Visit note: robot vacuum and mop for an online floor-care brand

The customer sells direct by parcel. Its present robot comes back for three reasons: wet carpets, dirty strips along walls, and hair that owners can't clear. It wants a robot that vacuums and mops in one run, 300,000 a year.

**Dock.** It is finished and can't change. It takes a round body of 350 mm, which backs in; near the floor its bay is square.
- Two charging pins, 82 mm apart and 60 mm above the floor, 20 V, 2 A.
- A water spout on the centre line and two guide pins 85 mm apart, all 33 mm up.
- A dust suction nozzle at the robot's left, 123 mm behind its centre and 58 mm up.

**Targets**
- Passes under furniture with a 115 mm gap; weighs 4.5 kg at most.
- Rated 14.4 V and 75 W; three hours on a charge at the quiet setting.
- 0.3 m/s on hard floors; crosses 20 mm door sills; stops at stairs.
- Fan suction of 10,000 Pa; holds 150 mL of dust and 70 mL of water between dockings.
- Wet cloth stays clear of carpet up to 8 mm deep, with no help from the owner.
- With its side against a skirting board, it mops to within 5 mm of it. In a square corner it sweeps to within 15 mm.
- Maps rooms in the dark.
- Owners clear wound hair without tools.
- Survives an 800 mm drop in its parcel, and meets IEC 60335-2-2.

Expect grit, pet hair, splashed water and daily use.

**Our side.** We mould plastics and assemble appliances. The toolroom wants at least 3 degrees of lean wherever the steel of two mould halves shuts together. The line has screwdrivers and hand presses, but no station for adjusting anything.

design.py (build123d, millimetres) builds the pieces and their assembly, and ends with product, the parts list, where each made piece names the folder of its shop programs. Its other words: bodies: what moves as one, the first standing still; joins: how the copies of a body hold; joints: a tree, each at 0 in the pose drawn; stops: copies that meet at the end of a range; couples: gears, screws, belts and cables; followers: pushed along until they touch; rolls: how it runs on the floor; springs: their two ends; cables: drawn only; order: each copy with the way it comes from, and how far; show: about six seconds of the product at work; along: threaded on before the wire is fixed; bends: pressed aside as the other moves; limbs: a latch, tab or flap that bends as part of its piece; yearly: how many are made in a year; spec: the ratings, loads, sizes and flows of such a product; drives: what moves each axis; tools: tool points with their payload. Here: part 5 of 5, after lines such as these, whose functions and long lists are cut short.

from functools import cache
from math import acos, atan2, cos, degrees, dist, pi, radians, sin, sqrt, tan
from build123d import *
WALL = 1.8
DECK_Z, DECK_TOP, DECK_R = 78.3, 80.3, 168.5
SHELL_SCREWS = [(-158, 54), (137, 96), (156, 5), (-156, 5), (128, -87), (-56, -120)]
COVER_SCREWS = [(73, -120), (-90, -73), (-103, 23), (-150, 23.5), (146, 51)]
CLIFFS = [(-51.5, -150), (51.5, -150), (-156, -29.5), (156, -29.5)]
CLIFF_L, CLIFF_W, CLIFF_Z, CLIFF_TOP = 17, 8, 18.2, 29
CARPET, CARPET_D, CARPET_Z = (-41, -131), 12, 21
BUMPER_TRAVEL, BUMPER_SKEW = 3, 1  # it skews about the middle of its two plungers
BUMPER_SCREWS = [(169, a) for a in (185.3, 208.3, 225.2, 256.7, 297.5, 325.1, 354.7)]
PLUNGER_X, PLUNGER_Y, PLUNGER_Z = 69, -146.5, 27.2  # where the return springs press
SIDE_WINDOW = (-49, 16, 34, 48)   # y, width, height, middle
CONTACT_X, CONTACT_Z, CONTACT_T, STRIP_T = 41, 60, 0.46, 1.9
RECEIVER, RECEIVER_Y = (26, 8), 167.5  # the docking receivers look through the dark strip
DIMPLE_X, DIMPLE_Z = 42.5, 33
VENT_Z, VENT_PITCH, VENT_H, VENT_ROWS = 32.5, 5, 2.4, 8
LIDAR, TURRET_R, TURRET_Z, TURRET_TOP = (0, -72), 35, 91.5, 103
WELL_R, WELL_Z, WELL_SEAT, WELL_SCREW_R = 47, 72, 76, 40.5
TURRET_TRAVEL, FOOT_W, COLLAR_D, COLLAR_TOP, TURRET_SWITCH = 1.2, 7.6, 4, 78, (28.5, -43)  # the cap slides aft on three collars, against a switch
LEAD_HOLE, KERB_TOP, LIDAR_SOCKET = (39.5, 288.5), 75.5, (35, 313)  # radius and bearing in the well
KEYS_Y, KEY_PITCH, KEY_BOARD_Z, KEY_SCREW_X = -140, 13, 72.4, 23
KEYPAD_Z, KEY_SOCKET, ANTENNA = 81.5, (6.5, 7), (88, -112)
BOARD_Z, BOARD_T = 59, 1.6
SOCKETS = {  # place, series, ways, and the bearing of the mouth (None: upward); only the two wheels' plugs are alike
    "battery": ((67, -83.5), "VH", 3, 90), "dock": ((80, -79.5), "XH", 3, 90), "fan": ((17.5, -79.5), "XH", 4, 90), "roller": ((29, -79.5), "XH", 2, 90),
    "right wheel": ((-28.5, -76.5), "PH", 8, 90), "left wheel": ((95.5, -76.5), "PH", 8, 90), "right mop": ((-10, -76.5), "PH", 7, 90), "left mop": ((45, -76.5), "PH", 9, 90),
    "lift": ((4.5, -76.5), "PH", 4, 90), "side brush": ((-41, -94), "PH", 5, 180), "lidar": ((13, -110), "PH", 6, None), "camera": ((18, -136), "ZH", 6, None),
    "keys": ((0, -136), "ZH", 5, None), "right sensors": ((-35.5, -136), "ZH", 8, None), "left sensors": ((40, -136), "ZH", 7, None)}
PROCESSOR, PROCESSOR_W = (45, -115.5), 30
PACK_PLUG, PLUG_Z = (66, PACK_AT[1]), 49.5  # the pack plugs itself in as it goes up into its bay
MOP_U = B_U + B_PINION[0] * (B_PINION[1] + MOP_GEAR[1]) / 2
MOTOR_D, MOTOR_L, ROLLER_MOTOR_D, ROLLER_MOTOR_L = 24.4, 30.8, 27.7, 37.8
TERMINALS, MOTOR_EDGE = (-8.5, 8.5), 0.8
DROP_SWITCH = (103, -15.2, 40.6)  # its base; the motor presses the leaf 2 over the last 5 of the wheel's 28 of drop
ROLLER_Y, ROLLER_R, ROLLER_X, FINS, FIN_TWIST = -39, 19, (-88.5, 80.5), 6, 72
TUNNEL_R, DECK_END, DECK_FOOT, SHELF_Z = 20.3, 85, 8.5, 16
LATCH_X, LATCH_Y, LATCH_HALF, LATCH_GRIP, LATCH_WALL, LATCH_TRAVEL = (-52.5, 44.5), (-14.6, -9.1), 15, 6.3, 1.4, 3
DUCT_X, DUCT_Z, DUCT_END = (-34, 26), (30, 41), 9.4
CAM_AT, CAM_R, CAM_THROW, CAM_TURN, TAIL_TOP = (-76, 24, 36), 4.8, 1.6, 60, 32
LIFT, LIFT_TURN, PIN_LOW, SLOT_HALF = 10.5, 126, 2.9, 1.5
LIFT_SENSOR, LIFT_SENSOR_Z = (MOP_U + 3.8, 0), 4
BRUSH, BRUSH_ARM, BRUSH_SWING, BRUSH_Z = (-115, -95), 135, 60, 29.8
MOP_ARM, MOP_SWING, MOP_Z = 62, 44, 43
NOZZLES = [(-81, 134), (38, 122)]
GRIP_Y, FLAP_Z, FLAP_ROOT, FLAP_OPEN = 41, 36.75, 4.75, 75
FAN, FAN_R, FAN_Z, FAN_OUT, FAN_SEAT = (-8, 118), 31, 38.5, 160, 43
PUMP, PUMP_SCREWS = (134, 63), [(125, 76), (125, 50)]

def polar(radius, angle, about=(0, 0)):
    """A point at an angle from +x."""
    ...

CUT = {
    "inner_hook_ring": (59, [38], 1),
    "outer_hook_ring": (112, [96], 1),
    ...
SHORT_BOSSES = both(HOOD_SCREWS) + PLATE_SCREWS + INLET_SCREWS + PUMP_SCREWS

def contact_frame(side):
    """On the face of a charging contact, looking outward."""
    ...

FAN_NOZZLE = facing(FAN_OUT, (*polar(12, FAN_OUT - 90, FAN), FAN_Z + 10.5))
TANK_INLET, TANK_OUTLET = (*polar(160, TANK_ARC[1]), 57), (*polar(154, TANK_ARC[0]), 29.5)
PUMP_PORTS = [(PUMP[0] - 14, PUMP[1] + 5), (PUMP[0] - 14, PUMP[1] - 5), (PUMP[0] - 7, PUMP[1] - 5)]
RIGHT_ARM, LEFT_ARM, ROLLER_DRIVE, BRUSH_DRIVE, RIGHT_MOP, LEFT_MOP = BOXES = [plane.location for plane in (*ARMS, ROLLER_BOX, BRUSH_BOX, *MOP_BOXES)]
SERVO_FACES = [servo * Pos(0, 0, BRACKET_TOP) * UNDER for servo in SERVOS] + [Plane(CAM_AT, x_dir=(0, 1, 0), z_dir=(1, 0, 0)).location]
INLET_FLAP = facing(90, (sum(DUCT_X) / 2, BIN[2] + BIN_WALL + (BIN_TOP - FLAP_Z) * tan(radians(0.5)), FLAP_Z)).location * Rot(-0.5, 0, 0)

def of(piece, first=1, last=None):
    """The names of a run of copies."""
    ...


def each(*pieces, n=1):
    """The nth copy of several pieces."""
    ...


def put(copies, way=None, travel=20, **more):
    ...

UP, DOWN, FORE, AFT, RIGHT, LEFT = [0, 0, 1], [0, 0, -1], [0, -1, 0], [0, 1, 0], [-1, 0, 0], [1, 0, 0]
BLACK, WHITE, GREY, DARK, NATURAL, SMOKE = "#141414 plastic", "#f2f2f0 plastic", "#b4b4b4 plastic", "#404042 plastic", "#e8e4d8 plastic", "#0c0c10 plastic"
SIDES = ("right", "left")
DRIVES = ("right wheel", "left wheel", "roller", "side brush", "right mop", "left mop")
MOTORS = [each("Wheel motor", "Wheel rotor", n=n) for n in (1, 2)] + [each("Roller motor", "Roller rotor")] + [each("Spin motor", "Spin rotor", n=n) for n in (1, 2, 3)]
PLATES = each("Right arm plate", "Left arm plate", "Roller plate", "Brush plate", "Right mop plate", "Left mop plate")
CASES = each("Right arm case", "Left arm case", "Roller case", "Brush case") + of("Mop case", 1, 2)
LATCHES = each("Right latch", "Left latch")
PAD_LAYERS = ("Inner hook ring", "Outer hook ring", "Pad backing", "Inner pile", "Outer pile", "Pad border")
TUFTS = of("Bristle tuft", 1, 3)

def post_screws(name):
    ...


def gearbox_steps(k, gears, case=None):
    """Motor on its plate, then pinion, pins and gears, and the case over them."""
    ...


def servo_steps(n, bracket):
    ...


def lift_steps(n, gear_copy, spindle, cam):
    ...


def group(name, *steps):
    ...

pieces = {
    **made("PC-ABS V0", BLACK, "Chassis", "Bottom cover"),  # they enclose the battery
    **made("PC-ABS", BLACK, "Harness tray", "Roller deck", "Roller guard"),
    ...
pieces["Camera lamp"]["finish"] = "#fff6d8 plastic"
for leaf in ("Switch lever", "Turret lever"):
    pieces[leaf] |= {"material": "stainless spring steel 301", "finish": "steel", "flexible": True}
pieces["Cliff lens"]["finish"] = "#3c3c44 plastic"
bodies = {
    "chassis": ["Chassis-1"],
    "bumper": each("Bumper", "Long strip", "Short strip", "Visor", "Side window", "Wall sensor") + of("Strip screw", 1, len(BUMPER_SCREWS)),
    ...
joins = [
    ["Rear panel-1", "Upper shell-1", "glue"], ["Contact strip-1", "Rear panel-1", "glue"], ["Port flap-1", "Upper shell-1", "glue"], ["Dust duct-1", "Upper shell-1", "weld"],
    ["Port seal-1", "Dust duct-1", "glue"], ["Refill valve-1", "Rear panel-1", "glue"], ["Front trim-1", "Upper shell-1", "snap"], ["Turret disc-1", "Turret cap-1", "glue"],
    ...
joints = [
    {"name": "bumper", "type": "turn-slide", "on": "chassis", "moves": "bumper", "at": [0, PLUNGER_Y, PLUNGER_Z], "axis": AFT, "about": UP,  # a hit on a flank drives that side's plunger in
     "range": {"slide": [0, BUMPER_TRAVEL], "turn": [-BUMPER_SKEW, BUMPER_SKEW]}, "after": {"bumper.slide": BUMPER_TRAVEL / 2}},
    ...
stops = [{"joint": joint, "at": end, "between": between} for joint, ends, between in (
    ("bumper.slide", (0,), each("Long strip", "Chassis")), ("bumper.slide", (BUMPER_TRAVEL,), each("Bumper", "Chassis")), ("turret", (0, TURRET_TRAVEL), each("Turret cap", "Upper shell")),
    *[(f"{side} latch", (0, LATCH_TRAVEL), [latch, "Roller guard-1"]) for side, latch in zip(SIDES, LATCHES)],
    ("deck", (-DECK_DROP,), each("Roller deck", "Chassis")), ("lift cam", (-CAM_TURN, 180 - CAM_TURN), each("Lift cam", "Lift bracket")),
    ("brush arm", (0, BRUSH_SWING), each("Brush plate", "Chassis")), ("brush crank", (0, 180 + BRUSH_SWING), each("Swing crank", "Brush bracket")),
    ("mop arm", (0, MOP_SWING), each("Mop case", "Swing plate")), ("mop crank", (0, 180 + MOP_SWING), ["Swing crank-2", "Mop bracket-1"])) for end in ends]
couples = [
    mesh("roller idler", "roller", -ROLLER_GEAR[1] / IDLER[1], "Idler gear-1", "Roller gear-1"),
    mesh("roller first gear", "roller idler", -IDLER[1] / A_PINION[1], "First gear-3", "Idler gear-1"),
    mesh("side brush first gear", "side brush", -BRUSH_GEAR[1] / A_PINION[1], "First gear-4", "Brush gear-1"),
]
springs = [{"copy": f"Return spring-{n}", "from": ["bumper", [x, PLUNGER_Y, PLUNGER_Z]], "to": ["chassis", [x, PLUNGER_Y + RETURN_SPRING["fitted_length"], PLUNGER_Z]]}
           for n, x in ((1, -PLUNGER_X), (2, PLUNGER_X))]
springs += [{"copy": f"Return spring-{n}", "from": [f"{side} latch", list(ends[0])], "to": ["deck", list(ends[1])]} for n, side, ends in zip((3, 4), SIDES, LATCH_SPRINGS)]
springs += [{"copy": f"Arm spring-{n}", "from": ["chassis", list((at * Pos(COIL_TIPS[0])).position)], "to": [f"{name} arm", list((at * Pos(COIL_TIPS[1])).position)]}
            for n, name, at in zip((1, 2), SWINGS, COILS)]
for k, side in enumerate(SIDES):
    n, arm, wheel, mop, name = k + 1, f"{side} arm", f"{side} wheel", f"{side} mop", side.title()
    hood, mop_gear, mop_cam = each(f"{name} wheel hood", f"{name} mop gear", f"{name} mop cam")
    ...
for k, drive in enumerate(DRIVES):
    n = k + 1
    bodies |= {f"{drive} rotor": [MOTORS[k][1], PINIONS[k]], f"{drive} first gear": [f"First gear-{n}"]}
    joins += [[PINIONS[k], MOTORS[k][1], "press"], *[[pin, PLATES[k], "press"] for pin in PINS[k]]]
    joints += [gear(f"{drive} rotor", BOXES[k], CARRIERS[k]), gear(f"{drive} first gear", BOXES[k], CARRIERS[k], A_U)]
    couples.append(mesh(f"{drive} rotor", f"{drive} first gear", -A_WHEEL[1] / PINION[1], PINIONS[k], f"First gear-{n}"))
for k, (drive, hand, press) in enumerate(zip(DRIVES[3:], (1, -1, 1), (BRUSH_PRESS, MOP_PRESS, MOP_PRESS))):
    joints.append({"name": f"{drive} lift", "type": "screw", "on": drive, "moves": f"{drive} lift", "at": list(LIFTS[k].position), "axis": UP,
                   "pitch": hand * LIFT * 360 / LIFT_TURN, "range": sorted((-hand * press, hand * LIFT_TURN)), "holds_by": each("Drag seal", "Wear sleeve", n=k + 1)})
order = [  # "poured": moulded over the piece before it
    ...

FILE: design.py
    group("roller lift", put("Lift bracket-1"), put(each("Gear motor", "Gear motor shaft", n=3), RIGHT), put(of("Gear motor screw", 5, 6), LEFT, 12), put("Lift cam-1", LEFT, 12)),
    group("brush lift", *lift_steps(1, "Brush gear-1", "Brush spindle-1", "Brush cam-1"), put("Brush magnet-1", DOWN, 12)),
    *[group(f"sealed case {n}", put(CASES[n + 2]), put(f"Drag seal-{n}", DOWN)) for n in (1, 2, 3)],
    group("brush module", *gearbox_steps(3, ["First gear-4", "@brush lift"], "@sealed case 1")),
    group("brush swing", *servo_steps(1, "Brush bracket-1")), group("mop swing", *servo_steps(2, "Mop bracket-1")),
    *[step for k, side in enumerate(SIDES) for step in (
        group(f"{side} mop lift", *lift_steps(k + 2, f"{side.title()} mop gear-1", f"Mop spindle-{k + 1}", f"{side.title()} mop cam-1"), put(f"Mop magnet-{k + 1}", DOWN, 12)),
        group(f"{side} mop module", put(PLATES[k + 4]), put(each("Mop bearing outer", "Mop bearing inner", n=k + 1), DOWN), put(f"Lift sensor-{k + 1}", UP),
              *gearbox_steps(k + 4, [f"First gear-{k + 5}", f"Second gear-{k + 3}", f"@{side} mop lift"], f"@sealed case {k + 2}")[1:]),
        group(f"{side} pad", put(f"Pad holder-{k + 1}"), put(f"Holder pin-{k + 1}", UP, 10), *[put(each(*PAD_LAYERS[a:b], n=k + 1), DOWN, 10) for a, b in ((0, 2), (2, 3), (3, 6))]))],
    group("caster", put("Caster fork-1"), put("Caster roller-1", DOWN, 30), put("Caster axle-1", LEFT, 40)),
    group("inlet", put("Inlet duct-1"), put("Filter seal-1", FORE), put("Fan seal-1", UP)),
    group("fan", put(each("Fan", "Impeller")), put("Exhaust duct-1", [round(v, 4) for v in FAN_NOZZLE.z_dir])),
    group("tank", put("Tank-1"), put("Tank lid-1", UP), put("Tank vent-1", UP), put("Overflow valve-1", DOWN)),
    group("rear panel", put("Rear panel-1"), put("Contact strip-1", AFT), *[put(f"Contact-{n}", [round(v, 4) for v in contact_frame(2 * n - 3).z_dir]) for n in (1, 2)],
          put(each("Refill valve", "Dock receiver"), FORE)),
    group("shell", put("Upper shell-1"), put("@rear panel", DOWN, 60), put("Dust duct-1", DOWN, 60), put("Port seal-1", RIGHT, 10), put("Port flap-1", LEFT), put(of("Lid magnet", 1, 4), UP),
          put(each("Key board", "Antenna"), DOWN), put(of("Key board screw", 1, 2), DOWN), put(each("Turret switch", "Turret lever"), UP)),
    group("bumper", put("Bumper-1"), put("Visor-1", FORE), put("Side window-1", RIGHT), put("Wall sensor-1", LEFT), put("Short strip-1", DOWN, 30), put(of("Strip screw", 1, 3), DOWN)),
    group("roller", put("Roller core-1"), put("Roller fins-1", in_place="poured"), put("Drive plug-1", LEFT), put("Idle plug-1", RIGHT), put("Idle pin-1", RIGHT),
          put(each("Idle bearing outer", "Idle bearing inner"), RIGHT), put("Idle cap-1", RIGHT)),
    group("guard", put("Roller guard-1"), put(each("Front flap", "Rear lip") + of("Skid", 1, 4), DOWN), put(LATCHES, AFT), put(of("Return spring", 3, 4), UP)),
    group("side brush", put(TUFTS), put("Side brush-1", in_place="poured"), put("Brush pin-1", UP, 12)),
    group("filter", put("Filter-1"), put("Filter gasket-1", AFT)), group("bin lid", put("Bin lid-1"), put("Bin seal-1", DOWN), put("Bin grip-1", UP)),
    group("bin", put("Bin-1"), put("Inlet flap-1", path=[[0, 10, 0], [0, 0, 55]]), put("@filter", UP, 55), put("@bin lid", UP), put("Bin flap-1", LEFT)),
    group("lid", put("Lid-1"), put(of("Lid magnet", 5, 8), DOWN)),
    put("Chassis-1"),
    *[put(each("Cliff sensor", "Cliff lens", n=n), DOWN) for n in (1, 2, 3, 4)], put("Carpet sensor-1", DOWN), put("Battery socket-1", DOWN, 40),
    *[put(each("Drop switch", "Switch lever", n=n), UP) for n in (1, 2)], put(of("Bumper sensor", 1, 2), UP), put(of("Return spring", 1, 2), FORE),
    put("@caster", DOWN, 40), put("Stem-3", UP, 30), put("Counterweight-1", UP, 40), put(post_screws("counterweight"), UP, 12),
    put("@roller deck", UP, 70), put("Deck pin-1", path=[[-14, 0, 0], [0, 0, 60]]), put("Deck pin-2", path=[[19.5, 0, 0], [0, 6.5, 0], [0, 0, 60]]),
    put("@roller lift", UP, 50), put(post_screws("lift bracket"), UP, 12),
    put("@right wheel module", UP, 80), put("@left wheel module", UP, 80), put("Arm pin-1", RIGHT, 55), put("Arm pin-2", LEFT, 55), put(of("Wheel spring", 1, 2), UP),
    put(each("Right wheel hood", "Left wheel hood"), UP, 60), put("Swing plate-1", UP, 30), put("@inlet", UP, 50), put("Pump-1", UP, 30),
    put(of("Module screw", 1, len(SHORT_BOSSES)), UP, 15), put("Tail screw-1", DOWN),
    put("@brush module", UP, 60), put("@brush swing", UP, 45), put("@right mop module", UP, 60), put("@mop swing", UP, 45), put("@left mop module", UP, 60),
    put(post_screws("brush bracket") + post_screws("mop bracket") + post_screws("left mop"), UP, 12), put(of("Arm spring", 1, 2), UP, 30),
    put("@fan", UP, 45), put("@tank", UP, 60), put(each("Camera", "Camera lamp"), UP, 40), put(each("Speaker", "Harness tray"), UP, 40),
    put([screw for name in ("tray", "fan", "tank", "camera", "speaker") for screw in post_screws(name)], UP, 12),
    put("Heat sink-1", UP, 40), put("Heat pad-1", UP), put("Main board-1", UP), put(post_screws("board"), UP, 12),
    put("@shell", UP, 80), put(of("Shell screw", 1, len(SHELL_SCREWS)), DOWN, 55),
    put(each("Lidar", "Lidar head"), UP), put(post_screws("lidar"), UP), put("Turret cap-1", UP, 30), put(of("Turret washer", 1, 3), UP), put(post_screws("turret"), UP), put("Turret disc-1", UP),
    put("Keypad-1", UP), put("Front trim-1", UP, 30),
    put("@bumper", FORE, 60), put("Long strip-1", DOWN, 30), put(of("Strip screw", 4, len(BUMPER_SCREWS)), DOWN),
    put("Battery-1", DOWN, 45), put("Bottom cover-1", DOWN, 30), put(of("Cover screw", 1, len(COVER_SCREWS)), DOWN),
    put("@roller", path=[[-3.1, 0, 0], [0, 0, -45]]), put("@guard", DOWN, aside={latch: [side * LATCH_TRAVEL, 0, 0] for latch, side in zip(LATCHES, (1, -1))}), put("@side brush", DOWN),
    put("@right pad", DOWN, 25), put("@left pad", DOWN, 25), put("@bin", UP, 65), put("@lid", UP, 30),
]


def spot(frame, *point):
    return tuple((frame * Pos(*point)).position)


def lead(d, finish, way, last="chassis", riding=1):
    """A cable through points; the last of them ride on another body."""
    points = [Vector(*p) for p in way]
    heading = lambda k: sum(((b - a).normalized() for a, b in zip(points[max(k - 1, 0):k + 1], points[max(k, 1):k + 2])), Vector()).normalized()
    return {"d": d, "finish": finish, "through": [[last if k >= len(points) - riding else "chassis", [round(v, 1) for v in p], [round(v, 2) for v in heading(k)]] for k, p in enumerate(points)]}


def loom(d, way, last="chassis", riding=1):
    return [lead(0.6 * d, colour, [Vector(*p) + Vector(1, 1, 1) * side * d / 6 for p in way], last, riding) for colour, side in (("red plastic", -1), (BLACK, 1))]


def plug(name, shift=0):
    """The first two points of a cable that leaves a socket of the main board."""
    (x, y), _, _, mouth = SOCKETS[name]
    if mouth is None:
        return [(x + shift, y, BOARD_Z + BOARD_T + z) for z in (6, 7.5)]
    return [(*polar(reach, mouth, polar(shift, mouth - 90, (x, y))), BOARD_Z + BOARD_T + 2.8) for reach in (6, 12)]


def pair(socket, shift, way, ends, body="chassis", d=1.2, apart=2):
    """A black and a red wire side by side; each end is the last points of one of them."""
    return [lead(d, colour, plug(socket, shift + side * apart / 2) + [(x + side * 0.6 * d, y + side * 0.6 * d, z) for x, y, z in way] + end, body, len(end))
            for colour, side, end in zip((BLACK, "red plastic"), (-1, 1), ends)]


def terminals(box, length, *before):
    """The ends of a motor's two wires; before: a point that each passes last, as seen from its terminal."""
    return [[spot(box, before[0], v + before[1], WALL + length + before[2]), spot(box, 0, v, WALL + length + 1.4)] for v in TERMINALS]


def tags(face, *before):
    return [[spot(face, x + before[0], before[1], -before[2]), spot(face, x, 0, -24.6)] for x in (-4, 4)]


# Supply: the pack gives 14.4 V through a 10 A fuse. VM, 14.4 V 10 A, feeds the fan and nine DRV8870 bridges (3.6 A peak each) through an 8 milliohm switch,
# which the controller opens, and the power key while it is pressed. The controller reads each bridge's shunt: it stops a jammed motor, finds the end of each crank's travel,
# and keeps the sum under 8 A, and in steady work within 75 W: 32 W for the fan and 43 W for all else while the pads work, 42 W and 33 W while they rest. It starts the wheels at no more than 1 m/s2, so that the tail stays up.
# The power key latches a step-down converter on: 5 V 3 A (processor, pump, speaker), and from that a regulator's 3.3 V 0.8 A (controller); a long press turns both off.
# 5 V for lidar, camera and carpet sensor, and 3.3 V for encoders, optical sensors and keys, are switched off in sleep.
# The dock's 20 V 2 A comes from the two contacts to the charger and the converter. There are no brakes: the bridges short the windings.
# socket          driver or input                                   cable to
# battery         fuse, thermistor input                            pack, 8 A
# wheels          a bridge each, 1.5 A; two counters, one input     motor and encoder; drop switch
# roller          bridge, 2.8 A                                     roller motor
# side brush      bridges, 1.5 A and 0.15 A                         spin motor; swing gear motor
# right mop       bridges, 1.5 A and 0.15 A; one input              spin motor; swing gear motor; lift sensor
# left mop        bridge, 1.5 A; low-side switch; three inputs      spin motor; pump; lift sensor; docking receivers at the tail
# lift            bridge, 0.15 A; amplifier                         cam gear motor; speaker
# fan             VM 2.9 A, speed output, tachometer input          fan
# lidar, camera   serial port and one input; USB and lamp output    lidar and turret switch; camera and line lasers
# sensors, keys   analogue and digital inputs                       cliff, wall, carpet and bumper sensors; key board
RIGHT_BUNDLE, LEFT_BUNDLE = [(-42, -137, 70.5), (-50, -137, 68)], [(44, -139, 70.5)]
ENCODERS = [[spot(arm, -9, 0, WALL + MOTOR_L + z) for z in (8, 3.9)] for arm in BOXES[:2]]
DROP_WAYS = (("right", -1, [(-38, -55, 66.5), (-57, -34, 69), (-84, -20, 66)]), ("left", 1, [(90, -56, 70), (96, -36, 70)]))
PACK_WAY = [(-57, 68), (-50, 63), (-56, 57.5), (-69, 56.6), (-77, 55), (PACK_PLUG[1] + 3.5, PLUG_Z + 4.3)]
CLIFF_ENDS = [[(*place, CLIFF_Z + z) for z in (18, 14)] for place in CLIFFS]
LIFT_ENDS = [[spot(mop, *LIFT_SENSOR, LIFT_SENSOR_Z + z) for z in (8, 3.9)] for mop in BOXES[4:]]
UNDER_DUCT = [(66, 10, 62), (70, 31, 52), (71, 44, 46.4), (69, 62, 46.3), (67, 72, 46.3), (65, 81, 46.6)]  # what lies on the chassis stays under the dust duct, which comes down with the shell
cables = [
    *[lead(d, colour, plug("battery", side) + [(67 + side, y, z) for y, z in PACK_WAY]) for d, colour, side in ((1.8, "red plastic", 4), (1, WHITE, 0), (1.8, BLACK, -4))],
    *pair("dock", 0, [(78, -57, 71), (71, -34, 73), (68, -8, 72), (68, 30, 72), (68, 66, 74), (52, 95, 74), (26, 118, 70), (11, 140, 68)],
          [[(-5, 157, 69), (-22, 166, 67), (-38.6, 164, 66.2)], [(9, 160, 68), (20, 167.2, 66), (38.6, 164, 66.2)]], apart=5),
    *loom(2.4, plug("right wheel", 2) + [(-32, -52, 63), (-55, -42, 63), (-76, -48, 62), (-86, -56, 57), *ENCODERS[0]], "right arm", 2),
    *loom(2.4, plug("left wheel", 2) + [(94, -52, 65), (85, -43, 66), (77, -46, 64), (78, -56, 60), (86, -59.5, 57), *ENCODERS[1]], "left arm", 2),
    *[core for side, s, way in DROP_WAYS for core in loom(1.6, plug(f"{side} wheel", -6) + way + [(s * x, DROP_SWITCH[1] - 2, DROP_SWITCH[2] + z) for x, z in ((DROP_SWITCH[0] - 1, 16), (DROP_SWITCH[0], 6.4))])],
    *pair("roller", 0, [(26, -45, 63), (26, -25, 61), (33, -11, 57)], terminals(ROLLER_DRIVE, ROLLER_MOTOR_L, -1, 0, 8), "deck"),
    *pair("side brush", 3, [(-60, -92, 68), (-72, -106, 73), (-82, -114, 72)], terminals(BRUSH_DRIVE, MOTOR_L, 0, 0, 5.5), "brush arm"),
    *pair("side brush", -3, [(-60, -96, 65), (-71, -95, 70)], tags(SERVO_FACES[0], 0, 0, 28.5), d=1),
    *pair("right mop", 1, [(-13, -52, 65), (-47, -20, 66), (-76, 4, 69), (-92, 24, 74), (-96, 36, 76.9)], terminals(RIGHT_MOP, MOTOR_L, -6, 0, 1.4), "mop arm"),
    *pair("right mop", 5, [(-9, -52, 66.5), (-50, -22, 68), (-82, 3, 72), (-101, 31, 73), (-108, 44, 77)], tags(SERVO_FACES[1], 0, -7, 24.7), d=1),
    *loom(1.6, plug("right mop", -4) + [(-17, -53, 63.5), (-46, -15, 68), (-67, 8, 71), (-70, 40, 70), (-74, 66, 66), spot(RIGHT_MOP, MOP_U - 14, 0, 13), *LIFT_ENDS[0]], "mop arm", 3),
    *pair("left mop", 7, [(53, -50, 68), (63, -26, 69), (77, 2, 69), (92, 24, 74), (96, 36, 76.9)], terminals(LEFT_MOP, MOTOR_L, -6, 0, 1.4)),
    *pair("left mop", 3, [(49, -50, 64), (64, -27, 65), (82, 4, 66), (96, 30, 62), (105, 41.5, 60), (120, 44, 57), (138, 52, 54)],
          [[(PUMP[0] + x, PUMP[1] - 1, 48), (PUMP[0] + x, PUMP[1], 42.8)] for x in (9, 13)], d=1),
    *loom(1.6, plug("left mop", -2) + [(45, -48, 64), (57, -18, 66), *UNDER_DUCT, (63.5, 92, 53), *LIFT_ENDS[1]]),
    *loom(1.6, plug("left mop", -7) + [(41, -48, 64), (54, -18, 66), *[(x - 2.5, y, z) for x, y, z in UNDER_DUCT], (53, 89, 56), (40, 94, 68), (22, 118, 67), (14, 132, 66), (4, 149, 65),
                                       (0, RECEIVER_Y - 7, CONTACT_Z + 1.5), (0, RECEIVER_Y - 3.5, CONTACT_Z)]),
    *pair("lift", 2, [(1, -50, 61), (-40, -14, 61), (-80, 6, 60), (-96, 18, 52)], tags(SERVO_FACES[2], 0, 6, 26), d=1),
    *pair("lift", -2, [(-3, -50, 64), (-40, -10, 63), (-82, 12, 63), (-103, 41, 62), (-114, 43.5, 62), (-142, 43.5, 61), (-152, 40, 59)],
          [[(-154, 35, z + 1), (-157.5, 31, z)] for z in (54, 58)], d=1),
    *loom(2.6, plug("fan") + [(10, -48, 64), (-14, -18, 65), (-48, 0, 66), (-62, 16, 66), (-62, 55, 66), (-59, 82, 67), (-44, 100, 70), (*polar(17, 200, FAN), 69)]),
    *loom(1.6, plug("lidar", -2) + [(12, -109, 76), (16, -105.5, 80), (21, -100.5, 80), (*polar(*LIDAR_SOCKET, LIDAR), WELL_SEAT + 0.1)]),
    *loom(1.2, plug("lidar", 4) + [(17, -108.5, 75), (21, -107, 77), *[(*polar(r, a, LIDAR), WELL_Z + 1.5) for r, a in ((41, 312), (39, 322), (34.8, 331), (34.5, 350), (34.5, 10), (34.5, 30), (34.5, 42), (36, 51))],
                                   (TURRET_SWITCH[0] - 3, TURRET_SWITCH[1], WELL_Z + 1.5)]),
    *loom(1.2, plug("camera") + [(17.5, -140, 70), (17, -147, 69), (16, -153, 63)]),

    *loom(1.2, plug("keys") + [(3, -131, 70), (14, -127, 69.5), (46, -127, 69), (60, -124, 71), (62, -117, 74), (54, -114, 75.5), (36, -122, 75.5), (14, -124.5, 75.5), (7.5, -126.5, 75.5),
                               (KEY_SOCKET[0], KEYS_Y + KEY_SOCKET[1] + 3, KEY_BOARD_Z + BOARD_T + 1.5)]),
    lead(1.1, BLACK, [(PROCESSOR[0] + 10, PROCESSOR[1] + 10, BOARD_Z + BOARD_T + 3.2), (58, -105, 66.5), (67, -104, 69), (82, -95, 69), (94, -96, 70), (96, -104, 70.5), (86, -114, 72), (80, -118, DECK_Z - 0.4)]),  # antenna
    *loom(1.6, plug("right sensors", -6) + RIGHT_BUNDLE[1:] + [(-54, -138, 56), (-54, -144, 44), *CLIFF_ENDS[0]]),
    *loom(1.6, plug("right sensors", -3) + RIGHT_BUNDLE + [(-57, -138, 57), (-66, -140, 45), (-PLUNGER_X, PLUNGER_Y + 6.5, 37.6)]),
    *loom(1.6, plug("right sensors") + RIGHT_BUNDLE + [(-53, -134, 56), (-45, -132, 44), (*CARPET, CARPET_Z + 12.2)]),
    *loom(1.6, plug("right sensors", 3) + [(-40, -135, 72), (-62, -132, 73), (-100, -108, 73), (-136, -84, 69), (-152, -68, 62), (-152.3, -50, 52), (-154, -36, 43), *CLIFF_ENDS[2]]),
    *loom(1.6, plug("right sensors", 5) + [(-38, -134, 74), (-62, -130, 75), (-100, -105, 75), (-136, -82, 72), (-152, -68, 69), (-157.5, -54, 65), (-158.5, SIDE_WINDOW[0], 57.5)], "bumper"),
    *loom(1.6, plug("left sensors", -3) + LEFT_BUNDLE + [(51, -145, 68), (55, -146, 56), (54, -147, 43), *CLIFF_ENDS[1]]),
    *loom(1.6, plug("left sensors") + LEFT_BUNDLE + [(54, -144, 69), (63, -145, 61), (68, -142, 48), (PLUNGER_X, PLUNGER_Y + 6.5, 37.6)]),
    *loom(1.6, plug("left sensors", 3) + [(50, -133, 73), (85, -104, 74), (116, -80, 73), (138, -75, 67), (151.5, -68, 58), (153, -50, 50), (154, -36, 43), *CLIFF_ENDS[3]]),
    # silicone hoses 2.5 x 4: refill valve to tank, tank to pump, and pump to the nozzle over each pad, under the dust duct
    lead(4, "clear", [(x, TANK_INLET[1] + y, z) for x, y, z in ((-9, 0, DIMPLE_Z), (-12, 0.5, DIMPLE_Z + 0.3), (-20.5, 2, 37), (-24, 2.5, 45), (-20, 2, 53.5), (-10, 0.5, 57), (TANK_INLET[0] - 7, 0, TANK_INLET[2]))]),
    lead(4, "clear", [(TANK_OUTLET[0] + 7, *TANK_OUTLET[1:]), (107, 122, 30), (119, 112, 33), (124, 98, 43), (123, 88, 57), (121.5, 79, 63), (120.3, 70.5, 58.5), (*PUMP_PORTS[0], 50)]),
    lead(4, "clear", [(*PUMP_PORTS[1], 50), (119, 59.5, 57.5), (114, 66, 62), (109, 76, 56), (106, 87, 44), (99, 100, 40), (90.5, 107.5, 43.5), (84, 109, 49.5), (72, 113, 53), (55, 117, 53), (42, 120.5, 48), (38.3, 121.8, 39), (*NOZZLES[1], 31)]),
    lead(4, "clear", [(*PUMP_PORTS[2], 50), (126, 59, 60), (120, 65, 68), (114.5, 76, 64), (113, 88, 49), (107, 103, 41), (97, 112.5, 42), (90, 112.5, 49), (84, 108.5, 57), (62, 102, 62), (28, 96, 64), (-5, 94, 65),
                      (-38, 107, 65), (-66, 124, 64), (-79, 133, 48), (*NOZZLES[0], 31)]),
]

product = {
    "name": "Robot vacuum and mop",
    "yearly": 300000,
    "pieces": pieces, "bodies": bodies, "joins": joins, "joints": joints, "stops": stops, "couples": couples, "springs": springs, "cables": cables, "order": order,
    "followers": [{"joint": "deck", "between": ["Roller deck-1", "Lift cam-1"], "toward": -1},
                  {"joint": "brush arm", "between": ["Brush plate-1", "Swing crank-1"], "toward": 1}, {"joint": "mop arm", "between": ["Right mop plate-1", "Swing crank-2"], "toward": 1}],
    "limbs": [{"name": "inlet flap", "of": "Inlet flap-1", "box": [[-33, -9, -1], [33, FLAP_ROOT, 2]], "at": spot(INLET_FLAP, 0, FLAP_ROOT, CUT["inlet_flap"][2]), "axis": LEFT, "range": [0, FLAP_OPEN]}],
    "bends": [each("Bristle tuft", "Bottom cover"), *[[TUFTS[1], other] for other in each("Roller core", "Idle plug")],  # the bristles droop under these as the brush lifts
              each("Duct seal", "Bin"), each("Duct seal", "Chassis"), each("Port seal", "Bin flap"), each("Turret lever", "Turret cap"), *[each("Switch lever", "Wheel motor", n=n) for n in (1, 2)]],
    "rolls": {"along": FORE, "wheels": [["right wheel", "Tyre-1"], ["left wheel", "Tyre-2"], ["caster roller", "Caster roller-1"]]},
    "drives": [  # at 0.91 for each gear stage; peaks at the bridges' current limits. The three lifts by cross pin share their spin motors
        *[{"joint": DRIVES[k], "by": MOTORS[k], "rated": rated, "peak": peak, "speed": 6 * rpm}
          for k, (rated, peak, rpm) in enumerate(((0.33, 1.2, 90), (0.33, 1.2, 90), (0.05, 0.17, 1300), (0.07, 0.2, 400), (0.2, 0.6, 200), (0.2, 0.6, 200)))],
        *[{"joint": joint, "by": each("Gear motor", "Gear motor shaft", n=n), "rated": 0.1, "peak": 0.2, "speed": 120} for n, joint in enumerate(("brush crank", "mop crank", "lift cam"), 1)],
        {"joint": "lidar", "by": each("Lidar", "Lidar head"), "rated": 0.004, "peak": 0.012, "speed": 1800},
        {"joint": "fan", "by": each("Fan", "Impeller"), "rated": 0.008, "peak": 0.016, "speed": 240000},
    ],
    "tools": [{"on": "Bin-1", "at": [0, 45, 45], "payload_kg": 0.15}],
    "show": [
        {"move": {"roll": 160, "lidar": 360, "fan": 720, "roller": -720, "side brush": 360, "right mop": -240, "left mop": 240, "inlet flap": FLAP_OPEN}, "seconds": 1.2, "steady": True},
        {"move": {"roll": 400, "lidar": 900, "fan": 1800, "roller": -1800, "side brush": 900, "right mop": -600, "left mop": 600, "brush crank": 180 + BRUSH_SWING, "mop crank": 180 + MOP_SWING},
         "seconds": 1.8, "steady": True},
        {"move": {"bumper.slide": BUMPER_TRAVEL / 2, "brush crank": 0, "mop crank": 0, "inlet flap": 0, "lidar": 1320}, "seconds": 1.4},
        {"move": {"bumper.turn": BUMPER_SKEW, "lidar": 1410}, "seconds": 0.3}, {"move": {"bumper.turn": 0, "lidar": 1500}, "seconds": 0.3},
        {"move": {"bumper.slide": 0, "side brush lift": LIFT_TURN, "right mop lift": -LIFT_TURN, "left mop lift": LIFT_TURN, "side brush": 900 - LIFT_TURN,
                  "right mop": LIFT_TURN - 600, "left mop": 600 - LIFT_TURN, "lift cam": 180 - CAM_TURN, "lidar": 1800}, "seconds": 1},
        {"move": {"roll": 0, "caster": 180, "lidar": 2160}, "seconds": 1.5},
    ],
    "spec": {"grams": 4000, "size": [None, None, TURRET_TOP], "volts": 14.4, "watts": 75, "run_hours": 3,
             "flows": [{"of": "air", "in": [sum(DUCT_X) / 2, ROLLER_Y + TUNNEL_R, sum(DUCT_Z) / 2], "out": [-71, 158, VENT_Z + 3 * VENT_PITCH], "open": {"inlet flap": FLAP_OPEN}, "bore": 10}]},
}
